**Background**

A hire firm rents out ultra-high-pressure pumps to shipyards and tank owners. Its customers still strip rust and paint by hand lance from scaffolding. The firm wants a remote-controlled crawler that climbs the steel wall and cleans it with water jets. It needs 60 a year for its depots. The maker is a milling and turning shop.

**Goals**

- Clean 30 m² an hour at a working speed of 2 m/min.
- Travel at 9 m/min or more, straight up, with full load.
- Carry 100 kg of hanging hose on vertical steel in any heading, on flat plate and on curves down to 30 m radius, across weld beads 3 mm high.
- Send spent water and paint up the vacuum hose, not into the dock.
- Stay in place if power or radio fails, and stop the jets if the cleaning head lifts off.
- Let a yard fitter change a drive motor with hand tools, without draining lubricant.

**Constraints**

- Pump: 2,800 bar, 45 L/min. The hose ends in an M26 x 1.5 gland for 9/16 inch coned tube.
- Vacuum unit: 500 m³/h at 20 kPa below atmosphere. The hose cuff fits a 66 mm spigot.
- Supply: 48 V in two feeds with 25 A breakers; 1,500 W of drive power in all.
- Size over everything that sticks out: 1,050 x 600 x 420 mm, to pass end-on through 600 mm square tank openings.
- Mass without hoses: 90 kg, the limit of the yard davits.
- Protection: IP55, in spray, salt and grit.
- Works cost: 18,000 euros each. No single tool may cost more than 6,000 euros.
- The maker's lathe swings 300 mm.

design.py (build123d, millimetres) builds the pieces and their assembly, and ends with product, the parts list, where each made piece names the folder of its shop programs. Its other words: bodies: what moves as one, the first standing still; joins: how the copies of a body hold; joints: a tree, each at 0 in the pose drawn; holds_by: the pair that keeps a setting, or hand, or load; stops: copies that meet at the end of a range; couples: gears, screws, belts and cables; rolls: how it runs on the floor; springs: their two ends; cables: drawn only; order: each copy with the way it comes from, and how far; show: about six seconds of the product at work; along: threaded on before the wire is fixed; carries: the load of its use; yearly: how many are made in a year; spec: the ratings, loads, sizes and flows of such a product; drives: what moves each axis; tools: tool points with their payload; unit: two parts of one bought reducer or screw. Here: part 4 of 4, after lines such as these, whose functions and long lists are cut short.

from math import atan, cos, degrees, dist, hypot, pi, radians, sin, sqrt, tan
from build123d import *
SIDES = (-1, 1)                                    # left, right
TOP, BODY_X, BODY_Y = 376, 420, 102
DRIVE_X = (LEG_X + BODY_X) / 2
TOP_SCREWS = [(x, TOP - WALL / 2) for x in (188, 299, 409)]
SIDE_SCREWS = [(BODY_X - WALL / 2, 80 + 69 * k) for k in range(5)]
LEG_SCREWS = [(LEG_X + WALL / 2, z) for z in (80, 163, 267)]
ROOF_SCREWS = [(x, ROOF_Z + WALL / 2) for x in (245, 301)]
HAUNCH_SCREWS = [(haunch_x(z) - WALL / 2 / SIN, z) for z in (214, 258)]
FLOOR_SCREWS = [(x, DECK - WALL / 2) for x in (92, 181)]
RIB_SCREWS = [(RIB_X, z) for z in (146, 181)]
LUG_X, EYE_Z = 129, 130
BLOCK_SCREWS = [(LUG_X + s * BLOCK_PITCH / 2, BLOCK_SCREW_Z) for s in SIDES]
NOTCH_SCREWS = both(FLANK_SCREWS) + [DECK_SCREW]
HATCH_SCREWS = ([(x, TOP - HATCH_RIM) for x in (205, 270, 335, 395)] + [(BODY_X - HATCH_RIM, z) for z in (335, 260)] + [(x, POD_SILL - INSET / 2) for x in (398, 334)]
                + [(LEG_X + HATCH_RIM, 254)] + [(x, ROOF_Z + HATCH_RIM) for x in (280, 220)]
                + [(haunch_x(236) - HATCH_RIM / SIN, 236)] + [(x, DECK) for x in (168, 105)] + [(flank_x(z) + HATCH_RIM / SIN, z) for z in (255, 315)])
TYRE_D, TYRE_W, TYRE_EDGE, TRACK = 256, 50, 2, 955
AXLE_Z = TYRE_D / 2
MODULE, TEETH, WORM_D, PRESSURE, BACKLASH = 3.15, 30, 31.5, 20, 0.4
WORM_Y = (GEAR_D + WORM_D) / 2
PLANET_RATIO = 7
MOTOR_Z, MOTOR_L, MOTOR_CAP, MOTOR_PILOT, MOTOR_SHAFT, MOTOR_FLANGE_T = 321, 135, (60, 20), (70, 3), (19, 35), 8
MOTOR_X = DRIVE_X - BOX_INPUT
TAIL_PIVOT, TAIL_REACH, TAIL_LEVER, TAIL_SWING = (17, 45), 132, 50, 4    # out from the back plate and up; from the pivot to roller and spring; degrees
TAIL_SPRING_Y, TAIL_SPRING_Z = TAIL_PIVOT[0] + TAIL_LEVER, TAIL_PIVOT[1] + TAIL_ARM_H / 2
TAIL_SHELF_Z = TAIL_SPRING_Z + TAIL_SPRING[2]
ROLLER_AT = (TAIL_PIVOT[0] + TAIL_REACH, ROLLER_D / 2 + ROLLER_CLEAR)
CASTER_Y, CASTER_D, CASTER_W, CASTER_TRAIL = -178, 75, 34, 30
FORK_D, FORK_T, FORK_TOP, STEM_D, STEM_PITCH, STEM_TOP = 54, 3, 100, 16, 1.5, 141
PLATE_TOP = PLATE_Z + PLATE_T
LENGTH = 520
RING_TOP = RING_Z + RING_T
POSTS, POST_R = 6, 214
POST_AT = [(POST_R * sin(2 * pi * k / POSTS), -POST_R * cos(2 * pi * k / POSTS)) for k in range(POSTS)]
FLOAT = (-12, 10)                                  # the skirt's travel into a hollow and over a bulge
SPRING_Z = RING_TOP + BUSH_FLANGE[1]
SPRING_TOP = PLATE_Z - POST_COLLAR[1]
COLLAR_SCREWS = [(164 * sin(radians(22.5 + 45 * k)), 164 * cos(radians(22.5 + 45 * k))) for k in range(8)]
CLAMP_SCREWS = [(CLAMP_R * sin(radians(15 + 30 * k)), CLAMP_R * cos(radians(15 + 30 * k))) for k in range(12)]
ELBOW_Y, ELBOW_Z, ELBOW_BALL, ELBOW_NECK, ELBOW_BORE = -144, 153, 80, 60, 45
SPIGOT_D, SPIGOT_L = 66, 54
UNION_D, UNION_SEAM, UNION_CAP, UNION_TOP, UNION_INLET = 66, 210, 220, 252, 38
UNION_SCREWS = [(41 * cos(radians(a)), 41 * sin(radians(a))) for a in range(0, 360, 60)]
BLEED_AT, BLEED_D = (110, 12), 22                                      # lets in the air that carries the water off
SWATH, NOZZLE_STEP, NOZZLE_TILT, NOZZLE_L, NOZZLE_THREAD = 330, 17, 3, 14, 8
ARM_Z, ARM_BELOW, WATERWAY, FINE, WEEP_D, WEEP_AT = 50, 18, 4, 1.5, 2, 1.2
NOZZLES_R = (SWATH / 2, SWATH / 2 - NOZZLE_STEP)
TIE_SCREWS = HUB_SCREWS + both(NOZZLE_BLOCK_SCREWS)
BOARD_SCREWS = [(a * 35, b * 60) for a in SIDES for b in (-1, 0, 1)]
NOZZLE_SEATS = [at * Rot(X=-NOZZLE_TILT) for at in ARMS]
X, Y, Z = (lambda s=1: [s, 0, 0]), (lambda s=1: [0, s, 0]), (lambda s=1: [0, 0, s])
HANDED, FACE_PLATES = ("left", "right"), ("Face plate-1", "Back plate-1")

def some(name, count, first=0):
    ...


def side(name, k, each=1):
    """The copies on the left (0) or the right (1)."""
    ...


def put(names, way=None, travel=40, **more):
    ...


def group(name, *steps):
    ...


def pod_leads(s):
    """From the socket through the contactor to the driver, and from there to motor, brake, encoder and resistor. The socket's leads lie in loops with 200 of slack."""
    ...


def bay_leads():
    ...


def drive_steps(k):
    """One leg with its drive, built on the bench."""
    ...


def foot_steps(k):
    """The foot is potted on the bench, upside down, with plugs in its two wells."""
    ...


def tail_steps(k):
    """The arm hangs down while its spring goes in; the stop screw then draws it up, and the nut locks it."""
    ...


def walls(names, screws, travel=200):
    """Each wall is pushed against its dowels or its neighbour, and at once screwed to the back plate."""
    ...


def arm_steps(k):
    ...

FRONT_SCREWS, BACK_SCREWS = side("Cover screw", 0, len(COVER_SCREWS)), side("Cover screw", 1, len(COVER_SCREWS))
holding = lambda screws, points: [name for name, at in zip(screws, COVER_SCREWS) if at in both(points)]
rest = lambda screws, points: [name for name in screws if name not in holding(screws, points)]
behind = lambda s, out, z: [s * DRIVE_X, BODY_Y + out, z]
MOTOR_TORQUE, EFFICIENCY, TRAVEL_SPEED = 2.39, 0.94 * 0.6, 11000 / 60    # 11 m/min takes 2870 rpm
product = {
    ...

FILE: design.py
    "joints": [
        *[joint for s, name in zip(SIDES, HANDED) for joint in (
            {"name": f"{name} wheels", "type": "hinge", "on": "frame", "moves": f"{name} wheels", "at": [s * DRIVE_X, 0, AXLE_Z], "axis": X()},
            {"name": f"{name} worm", "type": "hinge", "on": "frame", "moves": f"{name} worm", "at": [s * DRIVE_X, WORM_Y, AXLE_Z], "axis": Z()},
            {"name": f"{name} motor", "type": "hinge", "on": "frame", "moves": f"{name} motor", "at": [s * MOTOR_X, WORM_Y, MOTOR_Z], "axis": X(s)},
            {"name": f"{name} swivel", "type": "hinge", "on": "frame", "moves": f"{name} fork", "at": [s * DRIVE_X, CASTER_Y, FORK_TOP], "axis": Z()},
            {"name": f"{name} caster", "type": "hinge", "on": f"{name} fork", "moves": f"{name} caster wheel", "at": [s * DRIVE_X, CASTER_Y + CASTER_TRAIL, CASTER_D / 2], "axis": X()},
            {"name": f"{name} tail", "type": "hinge", "on": "frame", "moves": f"{name} tail", "at": behind(s, *TAIL_PIVOT), "axis": X(), "range": [0, TAIL_SWING]},
            {"name": f"{name} tail roller", "type": "hinge", "on": f"{name} tail", "moves": f"{name} tail roller", "at": behind(s, *ROLLER_AT), "axis": X()})],
        # The jets' reaction turns the rotor; the union's governor holds it to 500 rpm
        {"name": "jet rotor", "type": "hinge", "on": "frame", "moves": "jet rotor", "at": [0, 0, PLATE_TOP], "axis": Z(), "holds_by": "load"},
        # The skirt drops below the tyres over a hollow, or while they ride a weld
        {"name": "float", "type": "slide", "on": "frame", "moves": "skirt", "at": [0, 0, RING_TOP], "axis": Z(), "range": list(FLOAT)},
    ],
    "stops": [{"joint": "float", "at": FLOAT[1], "between": ["Guide post-1", "Post bush-1"]}, {"joint": "float", "at": FLOAT[0], "between": ["Post washer-1", "Floating ring-1"]},
              *[{"joint": f"{name} tail", "at": at, "between": [f"Tail arm-{k + 1}", f"{piece}-{k + 1}"]}
                for k, name in enumerate(HANDED) for at, piece in ((0, "Tail washer"), (TAIL_SWING, "Tail bracket"))]],
    "couples": [couple for k, name in enumerate(HANDED) for couple in (
        {"follows": f"{name} worm", "drive": f"{name} wheels", "ratio": -TEETH, "between": [f"Worm-{k + 1}", f"Worm wheel-{k + 1}"]},
        {"follows": f"{name} motor", "drive": f"{name} worm", "ratio": PLANET_RATIO, "between": [f"Gearbox input-{k + 1}", f"Gearbox output-{k + 1}"], "unit": True})],
    # The motor gives 280 N m at the axle; the worm wheel bears 200 N m without a pause; a loaded climb takes 115 N m, and 150 with the drag of skirt and tyres
    "drives": [{"joint": f"{name} wheels", "by": [f"Motor-{k + 1}", f"Motor shaft-{k + 1}"], "rated": 200, "peak": round(MOTOR_TORQUE * PLANET_RATIO * TEETH * EFFICIENCY, -1),
                "speed": round(degrees(TRAVEL_SPEED / AXLE_Z)), "brake": True} for k, name in enumerate(HANDED)],
    "tools": [{"on": "Head plate-1", "at": [0, -BODY_Y, EYE_Z], "payload_kg": 100}],
    "carries": [{"on": some("Eye bolt", 2), "newtons": 1000, "way": Y(-1)}],
    "rolls": {"along": Y(), "wheels": [*[[f"{name} wheels", *side("Tyre", k, 2)] for k, name in enumerate(HANDED)], *[[f"{name} caster", f"Caster wheel-{k + 1}"] for k, name in enumerate(HANDED)]]},
    "springs": [*[{"copy": f"Post spring-{k + 1}", "from": ["skirt", [x, y, SPRING_Z]], "to": ["frame", [x, y, SPRING_TOP]]} for k, (x, y) in enumerate(POST_AT)],
                *[{"copy": f"Tail spring-{k + 1}", "from": [f"{name} tail", behind(s, TAIL_SPRING_Y, TAIL_SPRING_Z)], "to": ["frame", behind(s, TAIL_SPRING_Y, TAIL_SHELF_Z)]}
                  for k, (s, name) in enumerate(zip(SIDES, HANDED))]],
    # 48 V, 2 x 19 A (the drivers' limit), from the ground supply and its two 25 A breakers: each power socket - contactor - servo driver, by red and black 6 mm2 wires.
    # 24 V, 4 A, from the fused converter, which the right socket feeds ahead of its contactor by a two-core lead: junction block - trunk - control board.
    # 5 V and 3.3 V, 0.2 A, from the board's regulators: controller, CAN transceiver and tilt sensor.
    # Each motor (orange, 4 x 4 mm2), brake (black, 24 V 0.5 A), encoder (green) and braking resistor (white) hangs on its pod's driver.
    # Each driver has 24 V, CAN and enable by the violet cable: the left from the board, the right through trunk and junction block.
    # That side of each driver is isolated from its 48 V, so the two feeds share no return; the 24 V minus meets the 48 V minus in the converter alone.
    # Three stops lie in series with the 24 V of both contactor coils (blue), both brakes and the pump's dump valve line (grey, pump socket), and none needs the firmware:
    # the operator's wired stop at the ground supply, which cuts the 48 V; the receiver's safety relay, which opens on the radio stop or on radio loss; and the stop button (yellow).
    # The vacuum switch (black) lies in the dump valve line itself, so the jets stop when the head lifts. The board switches coils and pump line a second time and reads the pump line back.
    # The receiver (CAN, coax to the aerial) commands the board. Every lead ends in a keyed plug; the contacts of trunk and pump lead pass their glands before they are latched into their housings.
    # Outside the sealed body there is no terminal: the pump socket and the vacuum switch have moulded-on leads.
    "cables": [*pod_leads(-1), *pod_leads(1), *bay_leads()],

    # With the driver and the four gearbox screws out, motor and gearbox swing 30 degrees about the worm toward the face plate, rise 30, go 10 forward and lift out. The worm stage stays shut.
    # Each rear cover opens a bay, with the board or the radio and converter. The grease plugs are reached between the spokes.
    # Four eye bolts drop the head, which frees the inner wheels; each foot comes off from below on its two screws, and goes on last.
    "order": [
        *drive_steps(0), *drive_steps(1), *arm_steps(0), *arm_steps(1),
        group("left bay", put("Left bay floor-1"), put(["Trunk gland-1", *some("Signal gland", 2)], Z(), 15), put(some("Board spacer", len(BOARD_SCREWS)), Z(), 15), put("Control board-1", Z()), put(some("Board screw", len(BOARD_SCREWS)), Z(), 15)),
        group("right bay", put("Right bay floor-1"), put("Trunk gland-2", Z(), 15), put(["Receiver-1", "Junction block-1", "Converter-1"], Z()), put(some("Module screw", 6), Z())),
        group("face", put("Face plate-1"), put([*some("Power socket", 2), "Pump socket-1", *some("Lug block", 2)], Y(), 20), put(holding(FRONT_SCREWS, BLOCK_SCREWS), Y(-1), 20)),
        group("shroud", put("Shroud collar-1"), put("Shroud-1", Z(-1), 20)),
        group("rotor", put("Rotor hub-1"), put("@arm 1", X(-1)), put("@arm 2", X()), put("@block 1", X(-1)), put("@block 2", X()), put("Tie bar-1", Z(-1), 20), put(some("Tie screw", len(TIE_SCREWS)), Z(-1), 20)),
        group("skirt", put("Floating ring-1"), put(some("Post bush", POSTS), Z(), 15), put("Float seal-1", Z(-1), 20), put("Skirt-1", Z(-1), 20), put("Skirt lip-1", Z(-1)),
              put(some("Skirt clamp", POSTS), Z(-1)), put(some("Skirt screw", len(CLAMP_SCREWS)), Z(-1))),
        # While the hub is drawn up, a short spanner on the shaft's flats lies against a pin put through the air bleed
        group("head", put("Head plate-1"), put(["Rotary union-1", "Union shaft-1"], Z(), 55), put(some("Union screw", len(UNION_SCREWS)), Z(), 30), put("@shroud", Z(-1), 20),
              put(some("Collar screw", len(COLLAR_SCREWS)), Z(-1), 80), put("@rotor", Z(-1), 70), put("Vacuum switch-1", Z(), 15), put(some("Relief valve", 2), Z(), 15),
              put(some("Guide post", POSTS), Z(-1), 20), put(some("Post nut", POSTS), Z(), 20),
              put("Elbow gasket-1", Z(), 10), put("Vacuum elbow-1", Z(), 20), put(some("Elbow screw", 4), Z(), 25), put(some("Lug", 4), Z(), 20), put(some("Lug screw", 8), Z(), 25),
              put(some("Post spring", POSTS), Z(-1), 60), put("@skirt", Z(-1), 90), put(some("Post washer", POSTS), Z(-1), 30), put(some("Post screw", POSTS), Z(-1), 30)),
        group("notch", put("Notch plate-1"), put(some("Dowel", 2, 4), Y(), 15)),
        *[group(f"{name} cover", put(f"Service cover-{k + 1}"), put(piece, Y(), 45), put(f"Panel nut-{k + 1}", Y(-1), 40)) for k, (name, piece) in enumerate(zip(HANDED, ("Stop button-1", "Aerial-1")))],
        put("Back plate-1"), *walls(some("Lug block", 2, 2), BLOCK_SCREWS, 20), *walls("@notch", NOTCH_SCREWS, 40), *walls(["@left bay", "@right bay"], FLOOR_SCREWS),
        *walls(some("Bridge rib", 2), RIB_SCREWS), *walls(some("Haunch plate", 2), HAUNCH_SCREWS), *walls(["@left drive", "@right drive"], SIDE_SCREWS + LEG_SCREWS, 220),
        *walls(["@left roof", "@right roof"], ROOF_SCREWS), put("@face", Y(-1), 150), put(rest(FRONT_SCREWS, BLOCK_SCREWS + TOP_SCREWS), Y(-1), 20),
        put(some("Top plate", 2), Z(), 20), put(holding(BACK_SCREWS, TOP_SCREWS), Y(), 20), put(holding(FRONT_SCREWS, TOP_SCREWS), Y(-1), 20),
        put("@head", Z(-1), 260), put(some("Eye bolt", 2), Y(-1), 30), put(some("Eye bolt", 2, 2), Y(), 30),
        put(some("Cover gasket", 2), Y(), 10), put(["@left cover", "@right cover"], Y(), 45), put(some("Service screw", 2 * len(HATCH_SCREWS)), Y(), 20),
        *tail_steps(0), *tail_steps(1),
        put(some("Caster bracket", 2), Y(-1), 20), put(some("Bracket screw", 8), Y(-1), 20),
        *[step for n in (1, 2) for step in (group(f"caster {n}", put([f"Caster stem-{n}", f"Caster fork-{n}", f"Caster wheel-{n}"]), put(f"Caster nut-{n}", Z(), 50)), put(f"@caster {n}", Z(-1), 50))],
        *foot_steps(0), *foot_steps(1),
    ],
    "show": [
        {"move": {"jet rotor": 720}, "seconds": 1, "steady": True},
        {"move": {"roll": -300, "jet rotor": 2520}, "seconds": 2.5, "steady": True},
        {"move": {"float": 8, "jet rotor": 2880}, "seconds": 0.5, "steady": True},
        {"move": {"float": 0, "left swivel": 180, "right swivel": 180, "jet rotor": 3420}, "seconds": 0.8, "steady": True},
        {"move": {"roll": -100, "jet rotor": 4680}, "seconds": 1.7, "steady": True},
    ],
    "spec": {"size": [TRACK, LENGTH, TOP], "grams": 80000, "volts": 48, "watts": 1500, "ip": 55,
             "flows": [{"of": "water", "bar": 2800, "in": [0, 0, UNION_TOP - 22], "out": list((NOZZLE_SEATS[1] * Pos(NOZZLES_R[0], 0, -ARM_BELOW - NOZZLE_L + 4)).position), "bore": 0.6},
                       {"of": "air", "in": [*BLEED_AT, PLATE_TOP - 2], "out": [0, ELBOW_Y - SPIGOT_L + 3, ELBOW_Z], "bore": 20}]},
}
